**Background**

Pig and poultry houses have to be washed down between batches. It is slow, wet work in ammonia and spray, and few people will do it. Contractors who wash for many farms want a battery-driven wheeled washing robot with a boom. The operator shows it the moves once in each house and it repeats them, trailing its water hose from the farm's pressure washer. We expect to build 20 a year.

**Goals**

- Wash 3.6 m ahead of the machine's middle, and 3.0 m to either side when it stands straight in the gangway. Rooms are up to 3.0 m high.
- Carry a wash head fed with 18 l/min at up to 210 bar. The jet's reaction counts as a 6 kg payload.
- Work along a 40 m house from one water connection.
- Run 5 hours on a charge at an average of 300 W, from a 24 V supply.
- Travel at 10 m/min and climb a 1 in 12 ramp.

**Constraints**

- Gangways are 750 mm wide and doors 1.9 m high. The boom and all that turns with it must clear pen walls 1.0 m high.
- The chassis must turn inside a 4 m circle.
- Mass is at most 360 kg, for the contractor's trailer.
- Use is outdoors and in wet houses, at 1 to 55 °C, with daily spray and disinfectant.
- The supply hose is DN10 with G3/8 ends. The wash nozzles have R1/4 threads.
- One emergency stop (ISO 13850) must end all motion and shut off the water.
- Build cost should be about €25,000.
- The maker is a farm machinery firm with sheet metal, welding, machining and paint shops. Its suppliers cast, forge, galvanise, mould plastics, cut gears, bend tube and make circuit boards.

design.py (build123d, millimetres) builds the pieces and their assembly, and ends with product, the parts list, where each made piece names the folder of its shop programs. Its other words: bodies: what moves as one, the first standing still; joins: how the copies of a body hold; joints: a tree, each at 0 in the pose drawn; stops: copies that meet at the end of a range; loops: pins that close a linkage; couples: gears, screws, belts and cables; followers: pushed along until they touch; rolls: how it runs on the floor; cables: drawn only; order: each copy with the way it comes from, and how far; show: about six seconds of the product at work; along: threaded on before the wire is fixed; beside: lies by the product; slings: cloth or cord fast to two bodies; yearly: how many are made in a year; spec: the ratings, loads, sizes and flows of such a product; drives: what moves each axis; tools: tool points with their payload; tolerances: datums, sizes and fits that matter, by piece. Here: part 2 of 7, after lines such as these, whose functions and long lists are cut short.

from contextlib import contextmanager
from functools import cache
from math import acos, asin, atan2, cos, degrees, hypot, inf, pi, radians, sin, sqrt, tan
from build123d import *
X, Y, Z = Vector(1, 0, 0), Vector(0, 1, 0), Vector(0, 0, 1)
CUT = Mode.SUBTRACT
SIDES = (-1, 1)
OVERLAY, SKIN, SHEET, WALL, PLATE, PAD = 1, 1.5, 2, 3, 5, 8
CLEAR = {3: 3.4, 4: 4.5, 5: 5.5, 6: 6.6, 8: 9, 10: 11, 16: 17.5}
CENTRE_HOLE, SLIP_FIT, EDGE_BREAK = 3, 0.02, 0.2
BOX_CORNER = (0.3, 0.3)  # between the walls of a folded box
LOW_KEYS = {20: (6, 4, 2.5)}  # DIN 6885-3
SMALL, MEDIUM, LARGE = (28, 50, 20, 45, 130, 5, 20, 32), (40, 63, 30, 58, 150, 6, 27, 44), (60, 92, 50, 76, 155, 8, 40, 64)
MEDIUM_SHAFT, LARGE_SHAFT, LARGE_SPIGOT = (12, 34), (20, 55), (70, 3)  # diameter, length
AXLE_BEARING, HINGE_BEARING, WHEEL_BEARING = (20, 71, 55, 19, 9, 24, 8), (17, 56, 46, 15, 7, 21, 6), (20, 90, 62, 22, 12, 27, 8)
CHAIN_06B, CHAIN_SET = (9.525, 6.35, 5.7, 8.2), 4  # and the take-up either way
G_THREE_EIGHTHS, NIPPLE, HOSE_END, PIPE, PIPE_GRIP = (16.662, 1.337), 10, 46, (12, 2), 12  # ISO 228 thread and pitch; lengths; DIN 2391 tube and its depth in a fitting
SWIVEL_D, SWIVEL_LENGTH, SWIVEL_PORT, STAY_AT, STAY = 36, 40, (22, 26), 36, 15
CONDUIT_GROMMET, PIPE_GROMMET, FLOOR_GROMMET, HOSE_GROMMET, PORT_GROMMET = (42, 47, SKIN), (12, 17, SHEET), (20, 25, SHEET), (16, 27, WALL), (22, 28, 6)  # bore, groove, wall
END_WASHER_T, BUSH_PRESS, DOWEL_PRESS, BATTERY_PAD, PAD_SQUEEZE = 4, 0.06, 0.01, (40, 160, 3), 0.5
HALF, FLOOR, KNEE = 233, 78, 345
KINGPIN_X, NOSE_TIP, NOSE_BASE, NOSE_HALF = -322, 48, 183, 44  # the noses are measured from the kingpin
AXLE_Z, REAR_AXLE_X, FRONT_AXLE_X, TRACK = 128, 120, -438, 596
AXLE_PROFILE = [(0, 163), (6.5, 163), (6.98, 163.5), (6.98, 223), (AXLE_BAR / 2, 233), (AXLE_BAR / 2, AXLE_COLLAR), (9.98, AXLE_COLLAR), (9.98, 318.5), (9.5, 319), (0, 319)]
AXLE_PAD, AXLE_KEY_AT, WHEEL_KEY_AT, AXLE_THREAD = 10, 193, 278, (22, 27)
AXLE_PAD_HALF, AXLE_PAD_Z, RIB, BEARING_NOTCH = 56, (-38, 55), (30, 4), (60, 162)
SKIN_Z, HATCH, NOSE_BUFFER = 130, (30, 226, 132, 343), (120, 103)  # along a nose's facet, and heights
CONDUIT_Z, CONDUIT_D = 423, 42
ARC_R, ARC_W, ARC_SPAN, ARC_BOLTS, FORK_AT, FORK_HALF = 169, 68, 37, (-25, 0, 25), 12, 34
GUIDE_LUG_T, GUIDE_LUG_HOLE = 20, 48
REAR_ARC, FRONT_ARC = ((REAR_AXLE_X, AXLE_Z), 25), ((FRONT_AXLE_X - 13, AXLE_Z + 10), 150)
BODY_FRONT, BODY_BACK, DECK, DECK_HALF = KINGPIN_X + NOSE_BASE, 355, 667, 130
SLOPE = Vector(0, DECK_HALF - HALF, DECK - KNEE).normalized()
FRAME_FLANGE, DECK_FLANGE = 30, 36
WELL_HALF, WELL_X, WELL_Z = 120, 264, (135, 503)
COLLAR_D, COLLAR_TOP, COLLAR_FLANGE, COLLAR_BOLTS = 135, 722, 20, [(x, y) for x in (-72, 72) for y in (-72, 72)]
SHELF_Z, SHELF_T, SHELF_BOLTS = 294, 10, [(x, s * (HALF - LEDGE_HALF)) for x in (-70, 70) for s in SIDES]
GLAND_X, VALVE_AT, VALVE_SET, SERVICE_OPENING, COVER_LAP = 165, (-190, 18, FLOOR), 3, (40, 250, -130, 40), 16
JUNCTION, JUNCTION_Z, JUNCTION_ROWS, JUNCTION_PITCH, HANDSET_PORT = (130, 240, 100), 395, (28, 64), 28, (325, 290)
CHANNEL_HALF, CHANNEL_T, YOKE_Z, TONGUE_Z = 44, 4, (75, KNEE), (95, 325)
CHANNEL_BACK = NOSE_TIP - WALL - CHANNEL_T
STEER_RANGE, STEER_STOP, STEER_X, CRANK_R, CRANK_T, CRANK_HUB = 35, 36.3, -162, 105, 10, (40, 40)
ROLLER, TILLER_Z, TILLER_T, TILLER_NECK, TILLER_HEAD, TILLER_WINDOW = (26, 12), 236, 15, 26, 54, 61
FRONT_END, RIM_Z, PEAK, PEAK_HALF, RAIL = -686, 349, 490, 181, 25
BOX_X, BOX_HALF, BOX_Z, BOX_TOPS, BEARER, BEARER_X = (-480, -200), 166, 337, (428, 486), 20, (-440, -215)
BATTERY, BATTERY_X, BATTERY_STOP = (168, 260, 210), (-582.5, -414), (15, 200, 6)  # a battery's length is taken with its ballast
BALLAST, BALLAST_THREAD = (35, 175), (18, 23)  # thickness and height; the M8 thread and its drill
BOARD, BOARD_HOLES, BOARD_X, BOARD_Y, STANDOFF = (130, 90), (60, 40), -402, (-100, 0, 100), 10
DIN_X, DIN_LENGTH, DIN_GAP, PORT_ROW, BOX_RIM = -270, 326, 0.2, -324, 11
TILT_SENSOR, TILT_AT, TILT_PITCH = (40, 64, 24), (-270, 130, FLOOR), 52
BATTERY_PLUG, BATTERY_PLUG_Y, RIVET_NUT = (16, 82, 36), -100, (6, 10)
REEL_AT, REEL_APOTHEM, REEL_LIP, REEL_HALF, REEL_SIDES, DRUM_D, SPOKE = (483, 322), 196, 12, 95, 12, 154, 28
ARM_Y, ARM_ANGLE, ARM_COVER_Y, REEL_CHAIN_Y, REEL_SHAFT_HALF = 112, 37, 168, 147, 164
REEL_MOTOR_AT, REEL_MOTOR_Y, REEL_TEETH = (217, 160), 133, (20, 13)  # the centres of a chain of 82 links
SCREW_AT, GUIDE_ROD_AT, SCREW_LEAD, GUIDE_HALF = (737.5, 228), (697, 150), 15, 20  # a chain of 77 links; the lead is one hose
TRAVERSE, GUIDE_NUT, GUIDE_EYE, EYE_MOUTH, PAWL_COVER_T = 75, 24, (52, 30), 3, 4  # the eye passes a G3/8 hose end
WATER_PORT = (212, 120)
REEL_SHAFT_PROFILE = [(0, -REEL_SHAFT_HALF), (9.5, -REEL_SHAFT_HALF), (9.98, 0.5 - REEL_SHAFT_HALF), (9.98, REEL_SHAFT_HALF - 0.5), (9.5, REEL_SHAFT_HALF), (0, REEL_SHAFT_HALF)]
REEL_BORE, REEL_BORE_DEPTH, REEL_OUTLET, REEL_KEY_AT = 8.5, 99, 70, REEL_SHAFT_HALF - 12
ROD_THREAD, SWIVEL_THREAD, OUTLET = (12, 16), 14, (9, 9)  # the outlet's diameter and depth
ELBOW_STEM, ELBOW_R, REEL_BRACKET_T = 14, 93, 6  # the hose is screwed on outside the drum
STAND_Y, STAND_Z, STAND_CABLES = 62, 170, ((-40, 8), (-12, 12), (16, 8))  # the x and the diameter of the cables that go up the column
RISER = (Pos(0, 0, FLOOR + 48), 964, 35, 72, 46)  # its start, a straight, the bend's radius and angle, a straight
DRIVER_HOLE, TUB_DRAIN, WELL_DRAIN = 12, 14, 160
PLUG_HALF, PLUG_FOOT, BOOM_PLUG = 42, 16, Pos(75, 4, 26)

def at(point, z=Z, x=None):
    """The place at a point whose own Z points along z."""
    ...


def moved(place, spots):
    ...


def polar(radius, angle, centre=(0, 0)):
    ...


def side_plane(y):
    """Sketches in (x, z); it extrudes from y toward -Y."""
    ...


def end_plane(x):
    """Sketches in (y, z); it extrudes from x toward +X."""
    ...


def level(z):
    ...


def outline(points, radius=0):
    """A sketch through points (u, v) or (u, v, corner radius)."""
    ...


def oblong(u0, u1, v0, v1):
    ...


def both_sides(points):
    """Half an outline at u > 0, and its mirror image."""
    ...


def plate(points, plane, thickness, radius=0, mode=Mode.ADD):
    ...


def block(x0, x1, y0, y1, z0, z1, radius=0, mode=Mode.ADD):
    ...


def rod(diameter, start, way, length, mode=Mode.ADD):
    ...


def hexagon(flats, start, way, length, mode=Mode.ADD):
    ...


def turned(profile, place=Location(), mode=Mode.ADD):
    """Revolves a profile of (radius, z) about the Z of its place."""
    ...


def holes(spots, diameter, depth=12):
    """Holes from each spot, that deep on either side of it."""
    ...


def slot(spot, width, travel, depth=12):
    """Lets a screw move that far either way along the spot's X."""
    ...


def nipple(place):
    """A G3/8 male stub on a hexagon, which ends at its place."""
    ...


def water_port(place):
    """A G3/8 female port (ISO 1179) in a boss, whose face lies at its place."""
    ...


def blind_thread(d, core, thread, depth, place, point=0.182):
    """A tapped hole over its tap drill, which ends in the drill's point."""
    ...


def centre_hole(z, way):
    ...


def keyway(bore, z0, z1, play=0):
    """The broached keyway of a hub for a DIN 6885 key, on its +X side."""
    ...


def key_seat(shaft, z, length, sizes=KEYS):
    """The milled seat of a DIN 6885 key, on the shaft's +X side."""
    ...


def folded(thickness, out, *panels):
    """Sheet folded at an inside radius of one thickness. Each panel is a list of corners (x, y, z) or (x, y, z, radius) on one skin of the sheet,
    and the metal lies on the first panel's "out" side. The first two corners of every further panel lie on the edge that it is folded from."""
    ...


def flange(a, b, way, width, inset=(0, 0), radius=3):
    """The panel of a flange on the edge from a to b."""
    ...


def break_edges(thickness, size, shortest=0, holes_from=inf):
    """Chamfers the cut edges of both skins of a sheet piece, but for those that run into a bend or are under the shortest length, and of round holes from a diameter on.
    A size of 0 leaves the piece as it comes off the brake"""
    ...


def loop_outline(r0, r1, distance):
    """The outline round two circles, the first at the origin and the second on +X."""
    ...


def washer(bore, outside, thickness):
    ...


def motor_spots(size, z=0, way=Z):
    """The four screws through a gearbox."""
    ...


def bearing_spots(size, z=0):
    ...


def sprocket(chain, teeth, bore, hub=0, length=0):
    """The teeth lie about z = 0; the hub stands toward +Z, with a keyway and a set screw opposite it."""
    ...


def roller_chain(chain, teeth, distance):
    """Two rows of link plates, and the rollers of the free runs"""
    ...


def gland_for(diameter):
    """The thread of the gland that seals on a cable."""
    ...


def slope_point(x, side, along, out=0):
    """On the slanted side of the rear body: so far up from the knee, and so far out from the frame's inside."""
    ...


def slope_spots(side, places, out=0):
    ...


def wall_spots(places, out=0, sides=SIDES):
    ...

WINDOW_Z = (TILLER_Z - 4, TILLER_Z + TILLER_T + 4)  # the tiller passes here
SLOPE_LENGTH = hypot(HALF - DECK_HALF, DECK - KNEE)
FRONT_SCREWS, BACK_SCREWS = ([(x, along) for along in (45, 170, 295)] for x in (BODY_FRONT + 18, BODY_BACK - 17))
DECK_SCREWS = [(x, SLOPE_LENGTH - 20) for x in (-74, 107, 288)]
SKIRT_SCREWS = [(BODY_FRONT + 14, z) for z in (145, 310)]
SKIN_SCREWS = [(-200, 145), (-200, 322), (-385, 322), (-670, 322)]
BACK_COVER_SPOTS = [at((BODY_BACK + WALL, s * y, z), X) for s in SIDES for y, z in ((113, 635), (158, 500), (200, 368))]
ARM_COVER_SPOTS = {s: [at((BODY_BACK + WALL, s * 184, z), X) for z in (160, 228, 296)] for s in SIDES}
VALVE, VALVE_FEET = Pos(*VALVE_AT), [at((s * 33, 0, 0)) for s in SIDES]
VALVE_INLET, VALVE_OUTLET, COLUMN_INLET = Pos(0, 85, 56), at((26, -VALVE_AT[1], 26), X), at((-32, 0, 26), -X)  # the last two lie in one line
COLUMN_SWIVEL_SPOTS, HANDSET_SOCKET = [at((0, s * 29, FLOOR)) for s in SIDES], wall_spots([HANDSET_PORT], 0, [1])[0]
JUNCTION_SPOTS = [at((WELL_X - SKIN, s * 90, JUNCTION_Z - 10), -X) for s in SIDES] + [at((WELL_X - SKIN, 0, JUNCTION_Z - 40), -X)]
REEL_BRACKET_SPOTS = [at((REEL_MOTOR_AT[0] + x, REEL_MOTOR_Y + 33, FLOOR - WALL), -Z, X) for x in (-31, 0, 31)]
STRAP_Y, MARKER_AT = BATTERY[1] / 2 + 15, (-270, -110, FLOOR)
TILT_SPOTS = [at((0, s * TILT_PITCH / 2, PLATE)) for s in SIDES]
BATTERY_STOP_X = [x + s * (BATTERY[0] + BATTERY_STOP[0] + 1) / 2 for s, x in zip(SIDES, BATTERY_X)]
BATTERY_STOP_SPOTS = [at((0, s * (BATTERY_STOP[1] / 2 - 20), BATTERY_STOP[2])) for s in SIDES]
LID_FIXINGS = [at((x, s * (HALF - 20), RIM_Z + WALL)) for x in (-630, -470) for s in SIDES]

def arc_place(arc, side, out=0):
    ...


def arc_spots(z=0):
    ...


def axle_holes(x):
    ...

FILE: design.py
STAND_SPOTS = [at((x, STAND_Y + SHEET, STAND_Z), Y, Z) for x, diameter in STAND_CABLES]
STAND_FEET = [at((x, STAND_Y + 14, FLOOR - WALL), -Z) for x, diameter in STAND_CABLES[::2]]


@cache
def make_cable_stand():
    """Its glands grip the cables under the column's foot, so that they twist along the column and drag over nothing"""
    x0, x1 = STAND_CABLES[0][0] - 14, STAND_CABLES[-1][0] + 14
    with BuildPart() as part:
        upright = [(x0, STAND_Y, FLOOR), (x1, STAND_Y, FLOOR), (x1, STAND_Y, STAND_Z + 17, 6), (x0, STAND_Y, STAND_Z + 17, 6)]
        folded(SHEET, Y, upright, flange(upright[0], upright[1], Y, 22))
        holes(STAND_FEET, CLEAR[5], 6)
        for spot, (x, diameter) in zip(STAND_SPOTS, STAND_CABLES):
            holes([spot], gland_for(diameter) + 0.2)
    return part.part


@cache
def make_front_tub(edge=EDGE_BREAK):
    with BuildPart() as part:
        floor = [(FRONT_END, -HALF, FLOOR), (FRONT_END, HALF, FLOOR), (-NOSE_BASE, HALF, FLOOR), (-NOSE_TIP, NOSE_HALF, FLOOR, 4), (-NOSE_TIP, -NOSE_HALF, FLOOR, 4), (-NOSE_BASE, -HALF, FLOOR)]
        walls = [flange((FRONT_END, s * HALF, FLOOR), (-NOSE_BASE, s * HALF, FLOOR), Z, RIM_Z - FLOOR, radius=0) for s in SIDES]
        folded(WALL, -Z, floor, *walls, *(flange(wall[2], wall[3], -Y * s, 28) for s, wall in zip(SIDES, walls)))
        axle_holes(FRONT_AXLE_X)
        holes(wall_spots(SKIN_SCREWS) + LID_FIXINGS, 4)
        holes([spot for s in SIDES for spot in moved(arc_place(FRONT_ARC, s), arc_spots())] + [at((x, s * STRAP_Y, FLOOR)) for x in BATTERY_X for s in SIDES], CLEAR[5])
        holes([spot for x in BATTERY_STOP_X for spot in moved(Pos(x, 0, FLOOR), BATTERY_STOP_SPOTS)], CLEAR[5])
        holes([at(MARKER_AT)], 12.2)
        holes([spot for place in BATTERY_PLACES for spot in moved(place, BALLAST_SPOTS)], CLEAR[8])
        holes(moved(Pos(*TILT_AT), TILT_SPOTS), CLEAR[5])
        holes(moved(STEER_MOTOR, motor_spots(LARGE, LARGE[1])), CLEAR[8], 2 * PAD)  # room for the screws' tips under the steering pad
        for x in BATTERY_X:
            block(x - 65, x + 65, -110, 110, FLOOR - 5, FLOOR + 1, 20, CUT)  # drains under the batteries
        for s in SIDES:
            plate(oblong(-365, -225, 165, 295), side_plane(s * HALF + 5), 10, 20, CUT)  # behind the skins
        break_edges(WALL, edge, holes_from=CLEAR[8])
    return part.part


def cheek_place(side):
    """On the outside of a nose's slanted facet: X runs from the tip to the base, and Y is up or down."""
    along = Vector(NOSE_TIP - NOSE_BASE, side * (HALF - NOSE_HALF), 0).normalized()
    out = Vector(side * along.Y, -side * along.X, 0)
    return at(Vector(-NOSE_TIP, side * NOSE_HALF, (HATCH[2] + HATCH[3]) / 2) + out * WALL + along * (HATCH[0] + HATCH[1]) / 2, out, along)


HATCH_W, HATCH_H = (HATCH[1] - HATCH[0]) / 2 + 8, (HATCH[3] - HATCH[2]) / 2
HATCH_SPOTS = [at((a * (HATCH_W - 16), b * (HATCH_H - 12), 0)) for a in SIDES for b in SIDES]


def nose_buffer_place(side):
    place = cheek_place(side)
    return Pos(0, 0, NOSE_BUFFER[1] - place.position.Z) * place * Pos(NOSE_BUFFER[0] - (HATCH[0] + HATCH[1]) / 2, 0, 0)


@cache
def make_nose(edge=EDGE_BREAK):
    with BuildPart() as part:
        middle = [(-NOSE_TIP, y, z) for y, z in oblong(-NOSE_HALF, NOSE_HALF, FLOOR - WALL, KNEE)]
        folded(WALL, X, middle, *([(-NOSE_TIP, s * NOSE_HALF, KNEE), (-NOSE_TIP, s * NOSE_HALF, FLOOR - WALL), (-NOSE_BASE, s * HALF, FLOOR - WALL), (-NOSE_BASE, s * HALF, KNEE)] for s in SIDES))
        block(-NOSE_TIP - 4, 0, -NOSE_HALF - 4, NOSE_HALF + 4, *WINDOW_Z, mode=CUT)
        for s in SIDES:
            cheek = Plane(cheek_place(s))
            end = (TILLER_WINDOW - NOSE_HALF) / abs(cheek.x_dir.Y) - (HATCH[0] + HATCH[1]) / 2
            plate(oblong(end - 22, end, *((z - cheek.origin.Z) * cheek.y_dir.Z for z in WINDOW_Z)), cheek.offset(-WALL - 3), WALL + 4, mode=CUT)
            plate(oblong(30 - HATCH_W, HATCH_W - 30, 24 - HATCH_H, HATCH_H - 24), Plane(cheek_place(s)).offset(-WALL - 1), WALL + 2, 15, CUT)
            holes(moved(cheek_place(s), HATCH_SPOTS), 4)
            holes([nose_buffer_place(s)], 6)
        break_edges(WALL, edge)
    return part.part


@cache
def make_nose_hatch(edge=EDGE_BREAK):
    with BuildPart() as part:
        block(-HATCH_W, HATCH_W, -HATCH_H, HATCH_H, 0, OVERLAY, 2)
        holes(HATCH_SPOTS, CLEAR[4])
        break_edges(OVERLAY, edge)
    return part.part


def conduit_place(peak):
    rise = Vector(NOSE_TIP - NOSE_BASE, 0, peak - KNEE)
    return at(Vector(-NOSE_TIP, 0, KNEE) + rise * (CONDUIT_Z - KNEE) / rise.Z, (rise.Z, 0, -rise.X), Y)


def conduit_hole(peak):
    """Long enough for the conduit to pass level through the slanted sheet."""
    place = conduit_place(peak)
    reach = (CONDUIT_D / 2 + 5) / Plane(place).z_dir.X
    plate(oblong(-CONDUIT_D / 2 - 2, CONDUIT_D / 2 + 2, -reach, reach), Plane(place).offset(-1), 8, CONDUIT_D / 2 + 2, CUT)


def hood(peak, half):
    with BuildPart() as part:
        low, high = [(-NOSE_TIP, s * NOSE_HALF, KNEE) for s in SIDES], [(-NOSE_BASE, s * half, peak) for s in SIDES]
        folded(SHEET, X, low + high[::-1], *([a, b, (-NOSE_BASE, s * HALF, KNEE)] for s, a, b in zip(SIDES, low, high)))
        conduit_hole(peak)
    return part.part


@cache
def make_rear_hood(edge=EDGE_BREAK):
    with BuildPart() as part:
        add(hood(DECK, DECK_HALF))
        break_edges(SHEET, edge)
    return part.part


@cache
def make_front_hood(edge=EDGE_BREAK):
    with BuildPart() as part:
        add(hood(PEAK, PEAK_HALF))
        holes(moved(conduit_place(PEAK), CONDUIT_PLATE_SPOTS), 4)
        break_edges(SHEET, edge)
    return part.part


CONDUIT_PLATE_SPOTS = [at((x, y, 0)) for x in (-34, 34) for y in (-80, 74)]


@cache
def make_conduit_plate():
    with BuildPart() as part:
        plate(oblong(-43, 43, -100, 88), Plane(conduit_place(PEAK)).offset(SHEET), SKIN, 2)
        conduit_hole(PEAK)
        holes(moved(conduit_place(PEAK), CONDUIT_PLATE_SPOTS), CLEAR[4])
    return part.part


def frame_panels(x, way):
    """The slanted edges of a cross frame of the rear body, and the flanges on them."""
    edges = [(slope_point(x, s, 0), slope_point(x, s, SLOPE_LENGTH + WALL / SLOPE.Z)) for s in SIDES]
    return edges, [flange(low, high, way, FRAME_FLANGE, (4, 12)) for low, high in edges]


@cache
def make_front_frame(edge=EDGE_BREAK):
    with BuildPart() as part:
        (left, right), flanges = frame_panels(BODY_FRONT + WALL, X)
        folded(WALL, -X, [left[0], left[0] - Z * 25, right[0] - Z * 25, right[0], right[1], left[1]], *flanges)
        plate(both_sides([(HALF - 42, KNEE - 26), (HALF - 42, KNEE), (DECK_HALF - 28, DECK - 36, 20)]), end_plane(BODY_FRONT - 1), WALL + 2, mode=CUT)
        holes([spot for s in SIDES for spot in slope_spots(s, FRONT_SCREWS)], 4)
        break_edges(WALL, edge)
    return part.part


@cache
def make_rear_wall(edge=EDGE_BREAK):
    with BuildPart() as part:
        (left, right), flanges = frame_panels(BODY_BACK, -X)
        foot = [(BODY_BACK, y, z) for y, z in ((-HALF - WALL, KNEE), (-HALF - WALL, FLOOR - WALL), (HALF + WALL, FLOOR - WALL), (HALF + WALL, KNEE))]
        folded(WALL, X, [left[0], *foot, right[0], right[1], left[1]], *flanges)
        wall = end_plane(BODY_BACK - 1)
        plate(oblong(-WELL_HALF + 10, WELL_HALF - 10, WELL_Z[0], KNEE + 5), wall, WALL + 2, 5, CUT)
        plate(oblong(-WELL_HALF, WELL_HALF, KNEE - 10, WELL_Z[1]), wall, WALL + 2, 5, CUT)
        plate(both_sides([(125, WELL_Z[1] + 30), (95, DECK - 45)]), wall, WALL + 2, 15, CUT)  # behind the rear cover
        plate(oblong(REEL_CHAIN_Y - 14, REEL_CHAIN_Y + 14, 205, 300), wall, WALL + 2, 6, CUT)  # for the reel's chain
        holes([at((BODY_BACK, *WATER_PORT), X)], HOSE_GROMMET[1])
        holes([spot for s in SIDES for spot in slope_spots(s, BACK_SCREWS)] + BACK_COVER_SPOTS, 4)
        holes(ARM_COVER_SPOTS[-1] + ARM_COVER_SPOTS[1], CLEAR[6])
        break_edges(WALL, edge)
    return part.part


@cache
def make_rear_cover(edge=EDGE_BREAK):
    with BuildPart() as part:
        half = [(WELL_HALF, WELL_Z[1], 4), (WELL_HALF, KNEE + 2), (HALF, KNEE + 2), (DECK_HALF + 1, DECK - 2)]
        plate(both_sides(half), end_plane(BODY_BACK + WALL), OVERLAY, 2)
        holes(BACK_COVER_SPOTS, CLEAR[4])
        break_edges(OVERLAY, edge)
    return part.part


@cache
def make_deck(edge=EDGE_BREAK):
    with BuildPart() as part:
        x0, x1 = BODY_FRONT + WALL, BODY_BACK
        folded(WALL, Z, [(x, y, DECK) for x, y in oblong(x0, x1, -DECK_HALF, DECK_HALF)],
               *(flange((x0, s * DECK_HALF, DECK), (x1, s * DECK_HALF, DECK), (0, -s * SLOPE.Y, -SLOPE.Z), DECK_FLANGE, (FRAME_FLANGE + 2,) * 2) for s in SIDES))
        holes([at((0, 0, DECK))], COLLAR_D + 1)
        holes([at((x, y, DECK)) for x, y in COLLAR_BOLTS], CLEAR[8])
        holes([at((GLAND_X, 0, DECK))], 16.2)
        holes([spot for s in SIDES for spot in slope_spots(s, DECK_SCREWS)], 4)
        break_edges(WALL, edge, holes_from=COLLAR_D)
    return part.part


@cache
def make_reel_well():
    """The recess that the reel turns in; its sides stand on the floor and back the reel's arms against the chain's pull"""
    with BuildPart() as part:
        back = [(WELL_X, y, z) for y, z in oblong(-WELL_HALF, WELL_HALF, FLOOR, WELL_Z[1])]
        insets = {1: (0, BOX_CORNER[1]), 2: BOX_CORNER, 3: (BOX_CORNER[0], 0)}
        folded(SKIN, -X, back, *(flange(back[k], back[(k + 1) % 4], X, BODY_BACK - WELL_X, inset, 0) for k, inset in insets.items()))
        plate(oblong(-WELL_DRAIN / 2, WELL_DRAIN / 2, FLOOR - 10, FLOOR + TUB_DRAIN), end_plane(WELL_X - SKIN - 1), SKIN + 2, 5, CUT)
        holes(JUNCTION_SPOTS, CLEAR[5])
    return part.part


def side_cover(side):
    with BuildPart() as part:
        x0, x1, knee = BODY_FRONT + 1, BODY_BACK + 1, WALL * (1 - SLOPE.Z) / -SLOPE.Y
        low, high = ([tuple(slope_point(x, side, along, WALL)) for x in (x0, x1)] for along in (-knee, SLOPE_LENGTH))
        notch, over = REAR_AXLE_X - BEARING_NOTCH[0], BEARING_NOTCH[1]
        skirt = [(x, low[0][1], z, r) for x, z, r in ((x1, 314, 2), (110, 314, 2), (110, over, 2), (notch, over, 10), (notch, 122, 2), (x0, 122, 2))]
        folded(SKIN, Y * side, [*low, (*high[1], 2), (*high[0], 2)], low + skirt)
        holes(slope_spots(side, FRONT_SCREWS + BACK_SCREWS + DECK_SCREWS) + wall_spots(SKIRT_SCREWS, 0, [side]), CLEAR[4])
    return part.part


@cache
def make_left_cover(edge=EDGE_BREAK):
    with BuildPart() as part:
        add(side_cover(-1))
        break_edges(SKIN, edge)
    return part.part


@cache
def make_right_cover(edge=EDGE_BREAK):
    with BuildPart() as part:
        add(mirror(side_cover(-1), Plane.XZ, mode=Mode.PRIVATE))
        break_edges(SKIN, edge)
    return part.part


@cache
def make_front_skin(edge=EDGE_BREAK):
    with BuildPart() as part:
        x0, x1 = FRONT_END + 1, -NOSE_BASE - 1
        half, over = BEARING_NOTCH
        notch = [(FRONT_AXLE_X - half, SKIN_Z), (FRONT_AXLE_X - half, over, 10), (FRONT_AXLE_X + half, over, 10), (FRONT_AXLE_X + half, SKIN_Z)]
        plate([(x0, SKIN_Z), *notch, (x1, SKIN_Z), (x1, KNEE), (x0, KNEE)], side_plane(-HALF - WALL), OVERLAY, 2)
        holes(wall_spots(SKIN_SCREWS, 0, [-1]), CLEAR[4])
        holes(moved(arc_place(FRONT_ARC, -1), arc_spots()), CLEAR[5])
        break_edges(OVERLAY, edge)
    return part.part


@cache
def make_axle_pad():
    """Inside the tub: it takes the screws of the bearing and of the gearmotor"""
    with BuildPart() as part:
        low, high = AXLE_PAD_Z
        plate([(-AXLE_PAD_HALF, low), (35, low), (AXLE_PAD_HALF, -8), (AXLE_PAD_HALF, 8), (35, high), (-AXLE_PAD_HALF, high)], Plane.XY, AXLE_PAD, 8)
        holes([Location()], 28)
        holes(bearing_spots(WHEEL_BEARING), 8)
        holes(motor_spots(MEDIUM), 6)
    return part.part


@cache
def make_axle_rib():
    """Beside the pad: it leads the wheel's moment into the floor and up the wall"""
    width, thickness = RIB
    top = SHELF_Z - PAD
    with BuildPart() as part:
        plate([(HALF, FLOOR + 5), (HALF, top), (HALF - 16, top), (HALF - 16, AXLE_Z + 90), (HALF - width, AXLE_Z + 50), (HALF - width, FLOOR), (HALF - 5, FLOOR)], end_plane(-thickness / 2), thickness)
    return part.part


@cache
def make_stub_axle():
    with BuildPart() as part:
        turned(AXLE_PROFILE)
        blind_thread(8, 6.8, *AXLE_THREAD, Pos(0, 0, AXLE_PROFILE[-1][1]))
        centre_hole(AXLE_PROFILE[0][1], -Z)
        key_seat(14, AXLE_KEY_AT, 32)
        key_seat(20, WHEEL_KEY_AT, 20)
    return part.part


@cache
def make_guide_arc():
    """The plate that the wall guide wheels are set on, with its row of index holes."""
    with BuildPart() as part:
        with BuildSketch():
            SlotArc(Edge.make_circle(ARC_R, Plane.XY, -ARC_SPAN, ARC_SPAN), ARC_W)
        extrude(amount=PLATE)
        holes(arc_spots(), CLEAR[5])
        holes([Pos(*polar(ARC_R + 24, s * angle)) for s in SIDES for angle in (4, 12, 19, 32, 39)], 5.2)
        holes([Pos(*polar(ARC_R, s * FORK_AT)) for s in SIDES], 6)
    return part.part


@cache
def make_guide_lug():
    with BuildPart() as part:
        plate([(-8, 0), (10, 0), (10, 58, 12), (-2, 82, 3), (-14, 82, 3), (-14, 68, 3), (-8, 58, 6)], side_plane(GUIDE_LUG_T / 2), GUIDE_LUG_T)
        holes([at((0, 0, GUIDE_LUG_HOLE), X)], 7, 20)
    return part.part


def hinge_channel(z0, z1):
    with BuildPart() as part:
        back = [(-CHANNEL_BACK, y, z) for y, z in oblong(-CHANNEL_HALF, CHANNEL_HALF, z0, z1)]
        cheeks = [[(x, s * CHANNEL_HALF, z, r) for x, z, r in ((-CHANNEL_BACK, z0, 0), (-CHANNEL_BACK, z1, 0), (-17, z1, 2), (-17, z1 - 14, 2), (-29, (z0 + z1) / 2, 400), (-17, z0 + 14, 2), (-17, z0, 2))] for s in SIDES]
        folded(CHANNEL_T, -X, back, *cheeks)
    return part.part


@cache
def make_yoke_channel():
    with BuildPart() as part:
        add(hinge_channel(*YOKE_Z))
        block(-NOSE_TIP, CHANNEL_T + 2 - CHANNEL_BACK, -TILLER_WINDOW, TILLER_WINDOW, *WINDOW_Z, mode=CUT)
    return part.part


@cache
def make_tongue_channel():
    return hinge_channel(*TONGUE_Z)


def hinge_lug():
    plate([(-CHANNEL_BACK, -CHANNEL_HALF, 4.5), (-20, -CHANNEL_HALF), (0, -20), (0, 20), (-20, CHANNEL_HALF), (-CHANNEL_BACK, CHANNEL_HALF, 4.5)], Plane.XY, PAD)
    rod(74, (0, 0, 0), Z, PAD)


@cache
def make_yoke_lug():
    with BuildPart() as part:
        hinge_lug()
        holes([Location()], 24)
        holes(moved(Rot(0, 0, 90), bearing_spots(HINGE_BEARING)), 6)
    return part.part


@cache
def make_tongue_lug():
    with BuildPart() as part:
        hinge_lug()
        holes([Location()], HINGE_BEARING[0])
    return part.part


HINGE_HUB_SCREWS = [at((0, -HINGE_BEARING[0] / 2 - 5, z), -Y) for z in (150, 270)]
KINGPIN_Z = (YOKE_Z[0] - HINGE_BEARING[5], YOKE_Z[1] + HINGE_BEARING[5])
KINGPIN_PROFILE = [(0, KINGPIN_Z[0]), (7.7, KINGPIN_Z[0]), (8.48, KINGPIN_Z[0] + 0.8), (8.48, KINGPIN_Z[1] - 0.8), (7.7, KINGPIN_Z[1]), (0, KINGPIN_Z[1])]


@cache
def make_hinge_hub():
    with BuildPart() as part:
        turned(oblong(9, 15, TONGUE_Z[0] + PAD, TONGUE_Z[1] - PAD))
        holes(HINGE_HUB_SCREWS, 5, 7)
    return part.part


HINGE_SPACER = (21.3, TONGUE_Z[0] - YOKE_Z[0] + 0.5)  # tube, length


@cache
def make_hinge_spacer():
    """Passes the weight between the tongue and a bearing's inner ring"""
    return washer(HINGE_SPACER[0] - 2 * SHEET, *HINGE_SPACER)


@cache
def make_kingpin():
    with BuildPart() as part:
        turned(KINGPIN_PROFILE)
    return part.part


def roller_reach(steer):
    """From the kingpin to the crank's roller."""
    return -STEER_X * cos(radians(steer)) + sqrt(CRANK_R ** 2 - (STEER_X * sin(radians(steer))) ** 2)


SLOT_X = (round(roller_reach(STEER_STOP) - ROLLER[0]), roller_reach(0) + 1)  # the centres of its ends
TILLER_SLOT = (ROLLER[0] + 0.1) / 2


def tiller_slot(half):
    return outline(oblong(SLOT_X[0] - half, SLOT_X[1] + half, -half, half), half)


def tiller_blank(slot_half):
    neck, head = TILLER_NECK / 2, TILLER_HEAD / 2
    half = [(0, head), (26, neck, 40), (SLOT_X[0] - 50, neck, 60), (SLOT_X[0] - 5, head, 40), (SLOT_X[1] + head, head, head)]
    with BuildPart() as part:
        plate([(-head, head, head), *half, *[(p[0], -p[1], *p[2:]) for p in reversed(half)], (-head, -head, head)], Plane.XY, TILLER_T)
        extrude(tiller_slot(slot_half), amount=TILLER_T, dir=Z, mode=CUT)
        holes([Location()], 30.2, TILLER_T + 1)
    return part.part


@cache
def make_tiller():
    """Welded on the hinge's hub, it reaches into the front body, where the steering crank's roller runs in its slot"""
    return tiller_blank(TILLER_SLOT)


@cache
def make_steering_buffer():
    """In the slot's inner end: the roller meets it just past either full lock, before the channels can touch"""
    with BuildPart() as part:
        rod(ROLLER[0], (0, 0, 0), Z, TILLER_T)
    return part.part


@cache
def make_steering_crank():
    with BuildPart() as part:
        extrude(loop_outline(29, 15, CRANK_R), amount=CRANK_T, dir=Z)
        holes([Location()], CRANK_HUB[0] + 0.2)
        holes([Pos(CRANK_R, 0)], 10)
    return part.part


@cache
def make_crank_hub():
    diameter, length = CRANK_HUB
    with BuildPart() as part:
        turned(oblong(LARGE_SHAFT[0] / 2, diameter / 2, CRANK_T - length, CRANK_T))
        keyway(LARGE_SHAFT[0], CRANK_T - length, CRANK_T)
        rod(5, (0, 0, -length / 2), -X, diameter, CUT)
    return part.part


@cache
def make_roller_stud():
    """A cam follower of size KR 26."""
    top = ROLLER[1] + 1.2
    with BuildPart() as part:
        turned([(0, -23), (4.4, -23), (5, -22.4), (5, 0), (9, 0), (9, 0.55), (6, 0.55), (6, top - 0.55), (9, top - 0.55), (9, top), (0, top)])
        hexagon(5, (0, 0, top), -Z, 4, CUT)
    return part.part


@cache
def make_steering_roller():
    return washer(12.06, *ROLLER)


STEER_MOTOR = at((STEER_X, 0, FLOOR + PAD + LARGE[1]), -Z, -Y)


@cache
def make_steering_pad():
    """Takes the gearmotor's screws, and spreads its load over the floor"""
    with BuildPart() as part:
        plate([(-60, -24), (-60, 24), (-120, 52), (-240, 52), (-240, -52), (-120, -52)], level(FLOOR), PAD, 8)
        holes(moved(STEER_MOTOR, motor_spots(LARGE, LARGE[1])), 8)
        block(-212, -136, -28, 28, FLOOR, FLOOR + PAD, 12, CUT)
    return part.part


HOOP_X = -NOSE_BASE - SHEET
HOOP_CORNERS = [(HOOP_X, s * y, z) for s, y, z in ((-1, HALF - 2.5, RIM_Z + WALL), (-1, PEAK_HALF, PEAK + SHEET), (1, PEAK_HALF, PEAK + SHEET), (1, HALF - 2.5, RIM_Z + WALL))]


@cache
def make_front_hoop(edge=EDGE_BREAK):
    with BuildPart() as part:
        folded(SHEET, X, HOOP_CORNERS, *(flange(a, b, -X, 24, (4, 4)) for a, b in zip(HOOP_CORNERS, HOOP_CORNERS[1:])))
        plate(both_sides([(HALF - 42, RIM_Z), (PEAK_HALF - 28, PEAK - 26, 12)]), end_plane(HOOP_X - 1), SHEET + 2, mode=CUT)
        break_edges(SHEET, edge)
    return part.part


def hoop_seal_place(k):
    a, b = Vector(HOOP_CORNERS[k]), Vector(HOOP_CORNERS[k + 1])
    along = (b - a).normalized()
    out = Vector(0, -along.Z, along.Y)
    return at((a + b) / 2 + out * SHEET - X * 13, out, along)


def seal(length, width):
    with BuildPart() as part:
        block(-length / 2, length / 2, -width / 2, width / 2, 0, 4)
    return part.part


@cache
def make_rim_seal():
    return seal(445, 10)


@cache
def make_slope_seal():
    return seal(132, 20)


@cache
def make_peak_seal():
    return seal(350, 20)


GUSSET_FOOT, GUSSET_LEAN, GUSSET_HEIGHT, GUSSET_LENGTH = 215, 18, 132, 242


@cache
def make_front_gusset():
    with BuildPart() as part:
        plate([(0, 0), (0, GUSSET_HEIGHT), (-28, GUSSET_HEIGHT, 5), (-GUSSET_LENGTH, 5, 2), (-GUSSET_LENGTH, 0)], Plane.XY, SHEET)
        plate([(-44, 28), (-44, 84), (-62, 84), (-156, 28)], Plane.XY, SHEET, 4, CUT)
    return part.part


def square_tube(width, height, wall, radius, x0, x1):
    plate(oblong(-width / 2, width / 2, -height / 2, height / 2), end_plane(x0), x1 - x0, radius)
    plate(oblong(wall - width / 2, width / 2 - wall, wall - height / 2, height / 2 - wall), end_plane(x0), x1 - x0, radius - wall, CUT)


PLUG_SPOTS = [at((0, y, 0), X) for y in (14, 32)]
RAIL_SPOTS = [at((BATTERY_PLUG_Y + spot.position.Y, -RAIL / 2, 0), -Y) for spot in PLUG_SPOTS]


@cache
def make_front_rail(edge=EDGE_BREAK):
    with BuildPart() as part:
        square_tube(RAIL, RAIL, SKIN, 3, 3 - HALF, HALF - 3)
        holes(RAIL_SPOTS, RIVET_NUT[0], 4)
        break_edges(SKIN, edge)
    return part.part


@cache
def make_rivet_nut():
    """Its small head and the bulge behind the wall are left out"""
    diameter, length = RIVET_NUT
    with BuildPart() as part:
        turned(oblong(2, diameter / 2, -length, 0))
    return part.part


BOX_SPOTS = [at((x, s * 156, BOX_Z)) for x in BEARER_X for s in SIDES]

BOARD_SPOTS = [at((a * BOARD_HOLES[0], b * BOARD_HOLES[1], 0)) for a in SIDES for b in SIDES]
# The box's glands, each with the diameter of its cable: wheel, minus, plus, wheel, steering, marker sensor and tilt sensor
BOX_PORTS = [(at((BOX_X[0] - SKIN, y, 405), -X), d) for y, d in ((-120, 7), (-30, 8), (10, 8), (120, 7))] + [(at((PORT_ROW, y, BOX_Z - SKIN), -Z, Y), d) for y, d in ((-146, 7), (90, 4), (118, 5))]
BREATHER_PORT, CONDUIT_PORT = at((PORT_ROW, 146, BOX_Z - SKIN), -Z, Y), at((BOX_X[1], 0, CONDUIT_Z), X)
DIN_SPOTS = [at((DIN_X, s * (DIN_LENGTH / 2 - 6), BOX_Z)) for s in SIDES]


@cache
def make_box_bearer():
    with BuildPart() as part:
        square_tube(BEARER, BEARER, SHEET, 4, -HALF, HALF)
        holes([at((spot.position.Y, 0, BEARER / 2)) for spot in BOX_SPOTS[:2]], 4, 4)
    return part.part


@cache
def make_electrics_box(edge=EDGE_BREAK):
    """A watertight pan with welded corners and a gland on every cable."""
    with BuildPart() as part:
        (x0, x1), (low, high) = BOX_X, BOX_TOPS
        floor = [(x, y, BOX_Z) for x, y in oblong(x0, x1, -BOX_HALF, BOX_HALF)]
        sides = [[(x0, s * BOX_HALF, BOX_Z), (x1, s * BOX_HALF, BOX_Z), (x1, s * BOX_HALF, high), (x0, s * BOX_HALF, low)] for s in SIDES]
        ends = [flange(floor[3], floor[0], Z, low - BOX_Z, BOX_CORNER, 0), flange(floor[1], floor[2], Z, high - BOX_Z, BOX_CORNER, 0)]
        folded(SKIN, -Z, floor, *sides, *ends, *(flange(wall[2], wall[3], out, BOX_RIM, (1, 1)) for wall, out in zip((*sides, ends[0]), (-Y, Y, -X))))
        holes(BOX_SPOTS + DIN_SPOTS, CLEAR[4], 4)
        holes([spot for y in BOARD_Y for spot in moved(Pos(BOARD_X, y, BOX_Z), BOARD_SPOTS)], 4.2, 4)
        holes([CONDUIT_PORT], CONDUIT_GROMMET[1], 4)
        for spot, diameter in BOX_PORTS:
            holes([spot], gland_for(diameter) + 0.2, 4)
        holes([BREATHER_PORT], 12.2, 4)
        holes([CHARGE_PORT], 22.3, 4)
        break_edges(SKIN, edge, high - BOX_Z + SKIN)
    return part.part


@cache
def make_tilt_sensor():
    """Reads the lean of the chassis both ways, which the upright hinge makes alike for both bodies"""
    width, length, height = TILT_SENSOR
    with BuildPart() as part:
        block(-width / 2, width / 2, -length / 2, length / 2, 0, PLATE, 5)
        block(-width / 2, width / 2, -width / 2, width / 2, 0, height, 5)
        rod(12, (0, 0, height), Z, 12)
        holes(TILT_SPOTS, CLEAR[5])
    return part.part


BATTERY_PLACES = [Pos(x, 0, FLOOR) * Rot(0, 0, 180 - 180 * k) for k, x in enumerate(BATTERY_X)]  # the posts face each other, and pass under no bearer
BATTERY_POSTS, POST_PROFILE = [Pos(24 - BATTERY[0] / 2, s * 100, BATTERY[2]) for s in SIDES], [(0, 0), (9, 0), (8, 16), (0, 16)]  # minus, plus
CHARGE_PORT = at((BOX_X[0] - SKIN, 75, 405), -X)
BALLAST_SPOTS = [at(((BATTERY[0] - BALLAST[0]) / 2, s * (BATTERY[1] / 2 - 10), -WALL), -Z) for s in SIDES]  # under the floor, beside the drains


def terminal_place(k, plus):
    """On a battery's post, with its lead toward the far side."""
    return at((BATTERY_PLACES[k] * BATTERY_POSTS[plus]).position, Z, Y)


@cache
def make_battery_terminal():
    """A post clamp in its insulating boot"""
    with BuildPart() as part:
        turned([(0, 0), (13, 0), (13, 19, 3), (0, 19)])
        rod(13, (0, 0, 11), X, 27)
        turned(POST_PROFILE, mode=CUT)
    return part.part


@cache
def make_fuse_holder():
    """The main fuse sits on the plus post, under one boot with its clamp, so that no lead is unfused"""
    with BuildPart() as part:
        add(make_battery_terminal())
        block(12, 42, -13, 13, 2, 24, 3)
    return part.part


PLUG_PLACE = Pos(FRONT_END + RAIL + 3, BATTERY_PLUG_Y, RIM_Z + WALL + RAIL / 2)


@cache
def make_battery_plug():
    """Both halves, mated; the one on the batteries' leads pulls off toward the near side."""
    thickness, length, height = BATTERY_PLUG
    with BuildPart() as part:
        block(0, thickness, -length / 2, length / 2, -height / 2, height / 2, 2)
        block(thickness - 1, thickness, -0.5, 0.5, -height / 2, height / 2, mode=CUT)
        holes(PLUG_SPOTS, CLEAR[4], thickness + 1)
    return part.part


@cache
def make_charge_socket():
    """With its cap on"""
    with BuildPart() as part:
        turned([(0, -16), (11, -16), (11, 0), (15, 0), (15, 3), (12.5, 3), (12.5, 18, 2), (0, 18)])
    return part.part


@cache
def make_battery():
    length, width, height = BATTERY
    with BuildPart() as part:
        block(-length / 2, length / 2 - BALLAST[0], -width / 2, width / 2, 0, height, 8)
        for post in BATTERY_POSTS:
            turned(POST_PROFILE, post)
        edge = [e for e in part.edges().filter_by(Axis.X) if abs(e.center().Z - height) < 0.01]
        chamfer(edge, 2)
    return part.part


@cache
def make_ballast_plate():
    """Stands beside a lithium battery, and makes it as heavy as a lead-acid one"""
    (length, width, _), (thickness, height) = BATTERY, BALLAST
    with BuildPart() as part:
        block(length / 2 - thickness, length / 2, -width / 2, width / 2, 0, height)
        for spot in BALLAST_SPOTS:
            blind_thread(8, 6.8, *BALLAST_THREAD, spot * Pos(0, 0, -WALL))
    return part.part


@cache
def make_battery_stop():
    """The front one is taken out, and the batteries slide along the floor without being lifted"""
    width, length, height = BATTERY_STOP
    with BuildPart() as part:
        block(-width / 2, width / 2, -length / 2, length / 2, 0, height)
        holes(BATTERY_STOP_SPOTS, CLEAR[5])
    return part.part


@cache
def make_battery_strap():
    with BuildPart() as part:
        y, z = BATTERY[1] / 2, BATTERY[2] + BATTERY_PAD[2] - PAD_SQUEEZE
        top = [(x, w, z) for x, w in oblong(-20, 20, -y, y)]
        legs = [flange((-20, s * y, z), (20, s * y, z), -Z, z, radius=0) for s in SIDES]
        folded(SHEET, Z, top, *legs, *(flange(leg[2], leg[3], Y * s, 25) for s, leg in zip(SIDES, legs)))
        holes([at((0, s * STRAP_Y, 0)) for s in SIDES], CLEAR[5], 5)
    return part.part


@cache
def make_drive_board():
    """Four H-bridges for 24 V motors, under a conformal coat"""
    with BuildPart() as part:
        block(-BOARD[0] / 2, BOARD[0] / 2, -BOARD[1] / 2, BOARD[1] / 2, 0, 1.6)
        holes(BOARD_SPOTS, 3.2)
    return part.part


@cache
def make_standoff():
    with BuildPart() as part:
        turned(oblong(1.5, 2.1, 0, STANDOFF))
    return part.part


@cache
def make_din_rail():
    """EN 60715 top-hat rail, 35 x 7.5."""
    with BuildPart() as part:
        plate(both_sides([(13.5, 0), (13.5, 6.5), (17.5, 6.5), (17.5, 7.5), (12.5, 7.5), (12.5, 1)]), side_plane(DIN_LENGTH / 2), DIN_LENGTH)
        holes([at((0, spot.position.Y, 0)) for spot in DIN_SPOTS], CLEAR[4])
    return part.part


def rail_unit(width, length, height):
    """A device that clips on the DIN rail."""
    with BuildPart() as part:
        plate(both_sides([(length / 2, 4), (length / 2, 0.65 * height), (0.28 * length, 0.65 * height), (0.28 * length, height)]), side_plane(width / 2), width)
        plate(both_sides([(17, 3), (17, 6.5), (17.5, 6.5), (17.5, 7.5)]), side_plane(width / 2), width, mode=CUT)
    return part.part


RAIL_UNITS = {"Minus block": (18, 66, 50), "Controller": (108, 100, 80), "Logic fuse": (8, 72, 56), "Safety relay": (22, 100, 80), "Precharge relay": (18, 80, 62),
              "Delay relay": (6.2, 80, 70), "Contactor": (36, 78, 75), "Main switch": (36, 80, 75), "Charge fuse": (10, 72, 56)}
RAIL_ROW = ["Minus block", "Controller", "Logic fuse", "Safety relay", "Precharge relay", "Delay relay", "Contactor", "Contactor", "Main switch", "Charge fuse"]


@cache
def make_minus_block():
    return rail_unit(*RAIL_UNITS["Minus block"])


@cache
def make_logic_fuse():
    return rail_unit(*RAIL_UNITS["Logic fuse"])


@cache
def make_controller():
    return rail_unit(*RAIL_UNITS["Controller"])


@cache
def make_safety_relay():
    return rail_unit(*RAIL_UNITS["Safety relay"])


@cache
def make_contactor():
    return rail_unit(*RAIL_UNITS["Contactor"])


@cache
def make_main_switch():
    return rail_unit(*RAIL_UNITS["Main switch"])


@cache
def make_charge_fuse():
    return rail_unit(*RAIL_UNITS["Charge fuse"])


@cache
def make_precharge_relay():
    return rail_unit(*RAIL_UNITS["Precharge relay"])


@cache
def make_delay_relay():
    return rail_unit(*RAIL_UNITS["Delay relay"])


@cache
def make_water_valve():
    """A high-pressure solenoid valve with its inlet filter, G3/8"""
    with BuildPart() as part:
        block(-41, 41, -15, 15, 0, 5, 4)
        block(-22, 22, -33, 30, 0, 48, 3)
        rod(38, (0, 0, 48), Z, 52)
        hexagon(24, (0, 0, 26), Y, 46)
        rod(36, (0, 46, 26), Y, 60)
        rod(18, (0, VALVE_INLET.position.Y, 26), Z, 21)
        nipple(VALVE_INLET)
        water_port(VALVE_OUTLET)
        holes(VALVE_FEET, CLEAR[5])
    return part.part


@cache
def make_column_swivel():
    """Under the column's foot, so that slewing does not twist the hose"""
    with BuildPart() as part:
        block(-12, 12, -37, 37, 0, 5, 4)
        turned([(0, 0), (18, 0), (18, 46, 3), (0, 46)])
        water_port(COLUMN_INLET)
        turned([(0, 30), (13, 30), (13, 38.1), (9.05, 38.1), (9.05, 47), (0, 47)], mode=CUT)
        holes(moved(Pos(0, 0, -FLOOR), COLUMN_SWIVEL_SPOTS), CLEAR[5])
    return part.part


@cache
def make_column_swivel_rotor():
    with BuildPart() as part:
        turned([(0, 30.05), (12.9, 30.05), (12.9, 38.05), (9, 38.05), (9, 48), (0, 48)])
        hexagon(22, (0, 0, 46.5), Z, 1.5 + PIPE_GRIP)
        rod(PIPE[0], RISER[0].position - Z * FLOOR, Z, PIPE_GRIP, CUT)
    return part.part


def gland_point(column, row, out=0):
    """At the mouth of one of the junction box's sixteen glands; column 0 is on the near side."""
    return Vector(WELL_X - SKIN - JUNCTION[0] - 22 - out, (column - 3.5) * JUNCTION_PITCH, JUNCTION_Z + JUNCTION_ROWS[row])


@cache
def make_junction_box():
    """Sealed, with the terminals of the rear body and its lid on top"""
    (depth, width, height), back = JUNCTION, WELL_X - SKIN
    with BuildPart() as part:
        block(back - depth, back, -width / 2, width / 2, JUNCTION_Z, JUNCTION_Z + height, 6)
        block(back - depth - 1, back - 2, -width / 2 - 1, width / 2 + 1, JUNCTION_Z + height - 14, JUNCTION_Z + height, 7)
        plate(both_sides([(102, JUNCTION_Z + 10), (102, JUNCTION_Z - 20, 4), (14, JUNCTION_Z - 52, 4)]), end_plane(back - 4), 4)
        for column in range(8):
            for row in (0, 1):
                hexagon(22, gland_point(column, row, -16), X, 7)
                rod(20, gland_point(column, row), X, 16)
        holes(JUNCTION_SPOTS, CLEAR[5])
    return part.part


@cache
def make_handset_socket():
    with BuildPart() as part:
        turned([(0, -16), (11, -16), (11, 0), (15, 0), (15, 3), (10, 3), (10, 13), (0, 13)])
    return part.part


@cache
def make_handset_plug():
    """Angled, with a coupling ring"""
    with BuildPart() as part:
        turned([(10, 4), (13, 4), (13, 18), (10, 18), (10, 44, 6), (0, 44), (0, 13), (10, 13)])
        rod(14, (0, 0, 32), Y, 36)
    return part.part


PLUG_SCREW = at((-20, 18, 9), -Z)


@cache
def make_cable_plug():
    """A keyed plug in its socket, which is screwed under the boom between the cheeks"""
    half = [(8, PLUG_HALF), (11, 26), (11, 8), (13, 8)]
    with BuildPart() as part:
        turned([(0, PLUG_HALF), *half, *((r, -z) for r, z in reversed(half)), (0, -PLUG_HALF)], at((0, 0, 0), X))
        block(-30, -10, -6, 24, 9, PLUG_FOOT, 2)
        holes([PLUG_SCREW], CLEAR[4], 8)
    return part.part


def on_arm(u, v):
    """(x, z) from the reel's axis: along the arm, and across it."""
    return polar(v, ARM_ANGLE + 90, polar(u, ARM_ANGLE, REEL_AT))


def arm_root(v):
    """Where the line v across meets the rear wall."""
    x = BODY_BACK + WALL
    return x, REEL_AT[1] + (v + (x - REEL_AT[0]) * sin(radians(ARM_ANGLE))) / cos(radians(ARM_ANGLE))


def on_screw(u, v):
    return polar(v, 90 - ARM_ANGLE, polar(u, -ARM_ANGLE, SCREW_AT))


def axis_place(centre, y, way, angle=0):
    """On an axis across the robot; X lies at that angle in the side view."""
    return at((centre[0], y, centre[1]), way, (cos(radians(angle)), 0, sin(radians(angle))))


@cache
def make_reel_arm(edge=EDGE_BREAK):
    with BuildPart() as part:
        hub_slot = [(*on_arm(46, 12), 3), (*on_arm(-12, 12), 12), (*on_arm(-12, -12), 12), (*on_arm(46, -12), 3)]
        wide = 12 + CHAIN_SET
        screw_slot = [(*on_screw(-wide, 16), 2), (*on_screw(-wide, -12), 12), (*on_screw(wide, -12), 12), (*on_screw(wide, 16), 2)]
        plate([arm_root(-66), arm_root(74), (*on_arm(46, 74), 8), *hub_slot, (*on_arm(62, -45), 10), (*on_screw(-52, 16), 20), *screw_slot, (*on_screw(54, 16), 12), (*on_screw(54, -14), 12),
               (GUIDE_ROD_AT[0] - 3, GUIDE_ROD_AT[1] - 22, 12), (*on_arm(15, -84), 20)], side_plane(0), PLATE)
        holes(moved(axis_place(REEL_AT, 0, Y, ARM_ANGLE + 90), bearing_spots(AXLE_BEARING)), CLEAR[8])
        for spot in moved(axis_place(SCREW_AT, 0, Y, -ARM_ANGLE), bearing_spots(AXLE_BEARING)):
            slot(spot, CLEAR[8], CHAIN_SET)  # to tension the guide's chain
        holes([axis_place(GUIDE_ROD_AT, 0, Y)], CLEAR[6])
        break_edges(PLATE, edge)
    return part.part


@cache
def make_left_arm_cover(edge=EDGE_BREAK):
    with BuildPart() as part:
        point = lambda xz, y: (xz[0], -y, xz[1])
        face = [point(p, ARM_COVER_Y) for p in (arm_root(-68), arm_root(78), on_arm(54, 78), on_arm(54, -68))]
        bevel = [face[2], face[3], point(on_arm(68, -68), 155), point(on_arm(68, 78), 155)]
        folded(SHEET, -Y, face, bevel, flange(bevel[2], bevel[3], Y, 34, (30, 0)), flange(face[1], face[2], Y, 47, (6, 0)), flange(face[0], face[1], -Y, 28, (6, 6)))
        holes(ARM_COVER_SPOTS[-1], CLEAR[6])
        break_edges(SHEET, edge)
    return part.part


SWIVEL_PLACE = axis_place(REEL_AT, ARM_COVER_Y + SHEET + STAY, Y)
SWIVEL_NIPPLE, STAY_SPOT = at((0, *SWIVEL_PORT), Y), Pos(-STAY_AT, 0, -STAY)


@cache
def make_right_arm_cover(edge=EDGE_BREAK):
    with BuildPart() as part:
        add(mirror(make_left_arm_cover(edge=0), Plane.XZ, mode=Mode.PRIVATE))
        holes([SWIVEL_PLACE * Pos(0, 0, -STAY)], 28)
        holes([SWIVEL_PLACE * STAY_SPOT], 4)
        break_edges(SHEET, edge)
    return part.part


@cache
def make_reel_flange(edge=EDGE_BREAK):
    with BuildPart() as part:
        step = 360 / REEL_SIDES
        corners = [(*polar(REEL_APOTHEM / cos(radians(step / 2)), k * step), 0) for k in range(REEL_SIDES)]
        lips = []
        for k in range(REEL_SIDES):  # each lip widens outward, so that the rim closes at its corners
            a, b, c, d = flange(corners[k], corners[(k + 1) % REEL_SIDES], (*polar(1, (k + 0.5) * step), 1), REEL_LIP, (1.6, 1.6))
            flare = (Vector(b) - Vector(a)).normalized() * REEL_LIP / sqrt(2) * tan(radians(step / 2))
            lips.append([a, b, tuple(Vector(c[:3]) + flare), tuple(Vector(d[:3]) - flare)])
        folded(WALL, Z, corners, *lips)
        width = lambda r: r * tan(radians(step / 2)) - SPOKE / 2 / cos(radians(step / 2))
        for k in range(REEL_SIDES):
            plate([(84, -width(84), 5), (174, -width(174), 7), (174, width(174), 7), (84, width(84), 5)], Plane.XY.rotated((0, 0, (k + 0.5) * step)), WALL, mode=CUT)
        holes([Location()], 20.2)
        break_edges(WALL, edge, WALL)
    return part.part


ELBOW_PORT, DRUM_DRAINS = at((-DRUM_D / 2, 0, REEL_OUTLET), -X), [at((DRUM_D / 2, 0, s * REEL_OUTLET), X) for s in SIDES]
ELBOW_NIPPLE = at((0, 14, ELBOW_R - 10), Y)


@cache
def make_reel_drum():
    with BuildPart() as part:
        turned(oblong(DRUM_D / 2 - SHEET, DRUM_D / 2, -REEL_HALF, REEL_HALF))
        holes([ELBOW_PORT], ELBOW_STEM + 0.4)
        holes(DRUM_DRAINS, 12)
    return part.part


@cache
def make_reel_shaft():
    """Bored from the swivel's end to the elbow's stem."""
    with BuildPart() as part:
        turned(REEL_SHAFT_PROFILE)
        blind_thread(10, REEL_BORE, SWIVEL_THREAD, REEL_BORE_DEPTH, Pos(0, 0, REEL_SHAFT_HALF))
        rod(OUTLET[0], (-10, 0, REEL_OUTLET), X, OUTLET[1], CUT)
        for s in SIDES:
            key_seat(20, s * REEL_KEY_AT, 20, LOW_KEYS)
    return part.part


@cache
def make_hose_elbow():
    """Its stem is welded in the shaft and the drum; the port lies outside, along the first turn of hose."""
    port = ELBOW_NIPPLE.position
    with BuildPart() as part:
        rod(OUTLET[0] - 0.1, (0, 0, -3), Z, 3)
        rod(ELBOW_STEM, (0, 0, 0), Z, port.Z)
        block(-10, 10, -10, 6, port.Z - 11, port.Z + 11, 2)
        nipple(ELBOW_NIPPLE)
        rod(6, (0, 0, -3), Z, port.Z + 5, CUT)
        rod(7, (0, -3.5, port.Z), Y, 40, CUT)
    return part.part


@cache
def make_reel_sprocket():
    return sprocket(CHAIN_06B, REEL_TEETH[0], 20, 44, 17)


@cache
def make_motor_sprocket():
    return sprocket(CHAIN_06B, REEL_TEETH[1], MEDIUM_SHAFT[0], 28, 17)


@cache
def make_reel_chain():
    return roller_chain(CHAIN_06B, REEL_TEETH, hypot(REEL_AT[0] - REEL_MOTOR_AT[0], REEL_AT[1] - REEL_MOTOR_AT[1]))


@cache
def make_guide_chain():
    return roller_chain(CHAIN_06B, (REEL_TEETH[0],) * 2, hypot(REEL_AT[0] - SCREW_AT[0], REEL_AT[1] - SCREW_AT[1]))


REEL_MOTOR = axis_place(REEL_MOTOR_AT, REEL_MOTOR_Y, -Y, 180)


@cache
def make_reel_motor_bracket():
    """Screwed from below through slots in the floor, where it is slid to tension the chain"""
    (x, z), y = REEL_MOTOR_AT, REEL_MOTOR_Y
    with BuildPart() as part:
        upright = [(x - 42, y, FLOOR), (x + 42, y, FLOOR), (x + 42, y, z + 38, 8), (x - 42, y, z + 38, 8)]
        folded(REEL_BRACKET_T, Y, upright, flange(upright[0], upright[1], Y, 44))
        holes([REEL_MOTOR], 30)
        holes(moved(REEL_MOTOR, motor_spots(MEDIUM)), 6)
        holes(REEL_BRACKET_SPOTS, 8)
    return part.part


def cutting_ring(place):
    """A fitting with its nut, for a tube that begins at the place."""
    way = Plane(place).z_dir
    hexagon(22, place.position - way * 6, way, PIPE_GRIP + 6)
    rod(PIPE[0], place.position, way, PIPE_GRIP, CUT)


def swivel_housing(fitting, place):
    """It floats on its rotor; an ear on a rubber mount keeps it from turning."""
    with BuildPart() as part:
        block(-STAY_AT - STAY / 2, 0, -STAY / 2, STAY / 2, 0, 4, 5)
        turned([(0, 0), (SWIVEL_D / 2, 0), (SWIVEL_D / 2, SWIVEL_LENGTH, 3), (0, SWIVEL_LENGTH)])
        fitting(place)
        turned([(0, -1), (9.05, -1), (9.05, 8), (13, 8), (13, 16.1), (0, 16.1)], mode=CUT)
        holes([Pos(-STAY_AT, 0)], CLEAR[4])
    return part.part


def swivel_rotor():
    """With a hexagon that a spanner reaches under the housing."""
    turned([(0, -2), (9, -2), (9, 8.05), (12.9, 8.05), (12.9, 16), (0, 16)])
    hexagon(22, (0, 0, -2), -Z, STAY - 4)


@cache
def make_rubber_mount():
    with BuildPart() as part:
        turned([(0, -6), (2, -6), (2, 0), (STAY / 2, 0), (STAY / 2, STAY), (2, STAY), (2, STAY - 6), (0, STAY - 6)])
    return part.part


@cache
def make_reel_swivel():
    return swivel_housing(nipple, SWIVEL_NIPPLE)


SWIVEL_SHOULDER = REEL_SHAFT_HALF - ARM_COVER_Y - SHEET - STAY


@cache
def make_reel_swivel_rotor():
    with BuildPart() as part:
        swivel_rotor()
        turned([(0, SWIVEL_SHOULDER - 10), (5, SWIVEL_SHOULDER - 10), (5, SWIVEL_SHOULDER), (9, SWIVEL_SHOULDER), (9, 2 - STAY), (0, 2 - STAY)])
    return part.part


@cache
def make_reversing_screw():
    """Its crossed grooves are drawn as slanted rings"""
    with BuildPart() as part:
        turned([(0, -ARM_Y), (9.98, -ARM_Y), (9.98, REEL_SHAFT_HALF), (0, REEL_SHAFT_HALF)])
        for k in range(-TRAVERSE // SCREW_LEAD, TRAVERSE // SCREW_LEAD + 1):
            turned(oblong(8, 12, -1.8, 1.8), Pos(0, 0, k * SCREW_LEAD) * Rot(14, 0, 0), CUT)
        key_seat(20, REEL_KEY_AT, 20)
    return part.part


@cache
def make_reversing_nut():
    """The tip of the guide's bolt stands in its pocket, and keeps it from turning and sliding"""
    with BuildPart() as part:
        add(washer(20.1, 32, GUIDE_NUT))
        rod(6.1, (-13, 0, GUIDE_NUT / 2), -X, 5, CUT)
    return part.part


GUIDE_SPAN = hypot(SCREW_AT[0] - GUIDE_ROD_AT[0], SCREW_AT[1] - GUIDE_ROD_AT[1])
GUIDE_ANGLE = degrees(atan2(GUIDE_ROD_AT[1] - SCREW_AT[1], GUIDE_ROD_AT[0] - SCREW_AT[0]))
GUIDE_BACK = -26
GUIDE_OUTLINE = [(GUIDE_BACK, -24, 3), (GUIDE_SPAN + 14, -24, 10), (GUIDE_SPAN + 14, 24, 10), (GUIDE_BACK, 24, 3)]
EYE_AT = GUIDE_SPAN / 2 + 3
EYE_OUTLINE = oblong(EYE_AT - GUIDE_EYE[0] / 2, EYE_AT + GUIDE_EYE[0] / 2, GUIDE_HALF - GUIDE_EYE[1] / 2, GUIDE_HALF + GUIDE_EYE[1] / 2)
ROD_SLOT = oblong(GUIDE_SPAN - 7.2, GUIDE_SPAN + 7.2, -6.15, 6.15)  # long, for the screw moves when its chain is tensioned
PAWL_SPOT, PAWL_SCREWS = at((GUIDE_BACK, 0, GUIDE_HALF), -X), [at((GUIDE_BACK, a * 14, GUIDE_HALF + b * 13), -X) for a in SIDES for b in SIDES]
PAWL_THREAD = (7, 10)


@cache
def make_hose_guide():
    """The eye is long and round-mouthed, so that the hose leaves it toward a full or an empty drum without touching an edge."""
    with BuildPart() as part:
        plate(GUIDE_OUTLINE, Plane.XY, 2 * GUIDE_HALF)
        plate(EYE_OUTLINE, side_plane(30), 60, GUIDE_EYE[1] / 2, CUT)
        fillet([edge for face in part.faces().filter_by(Axis.Y) for wire in face.inner_wires() for edge in wire.edges()], EYE_MOUTH)
        holes([Location()], 32, 50)
        plate(ROD_SLOT, Plane.XY, 2 * GUIDE_HALF, ROD_SLOT[2][1], CUT)
        holes([PAWL_SPOT], 6, 12)
        for spot in PAWL_SCREWS:
            blind_thread(4, 3.3, *PAWL_THREAD, spot, 0.3)
    return part.part


@cache
def make_pawl_cover():
    """On the guide's top, round the bolt that holds the nut."""
    with BuildPart() as part:
        plate(oblong(-21, 21, 0, 2 * GUIDE_HALF), end_plane(GUIDE_BACK - PAWL_COVER_T), PAWL_COVER_T, 3)
        holes([PAWL_SPOT], CLEAR[6])
        holes(PAWL_SCREWS, CLEAR[4])
    return part.part
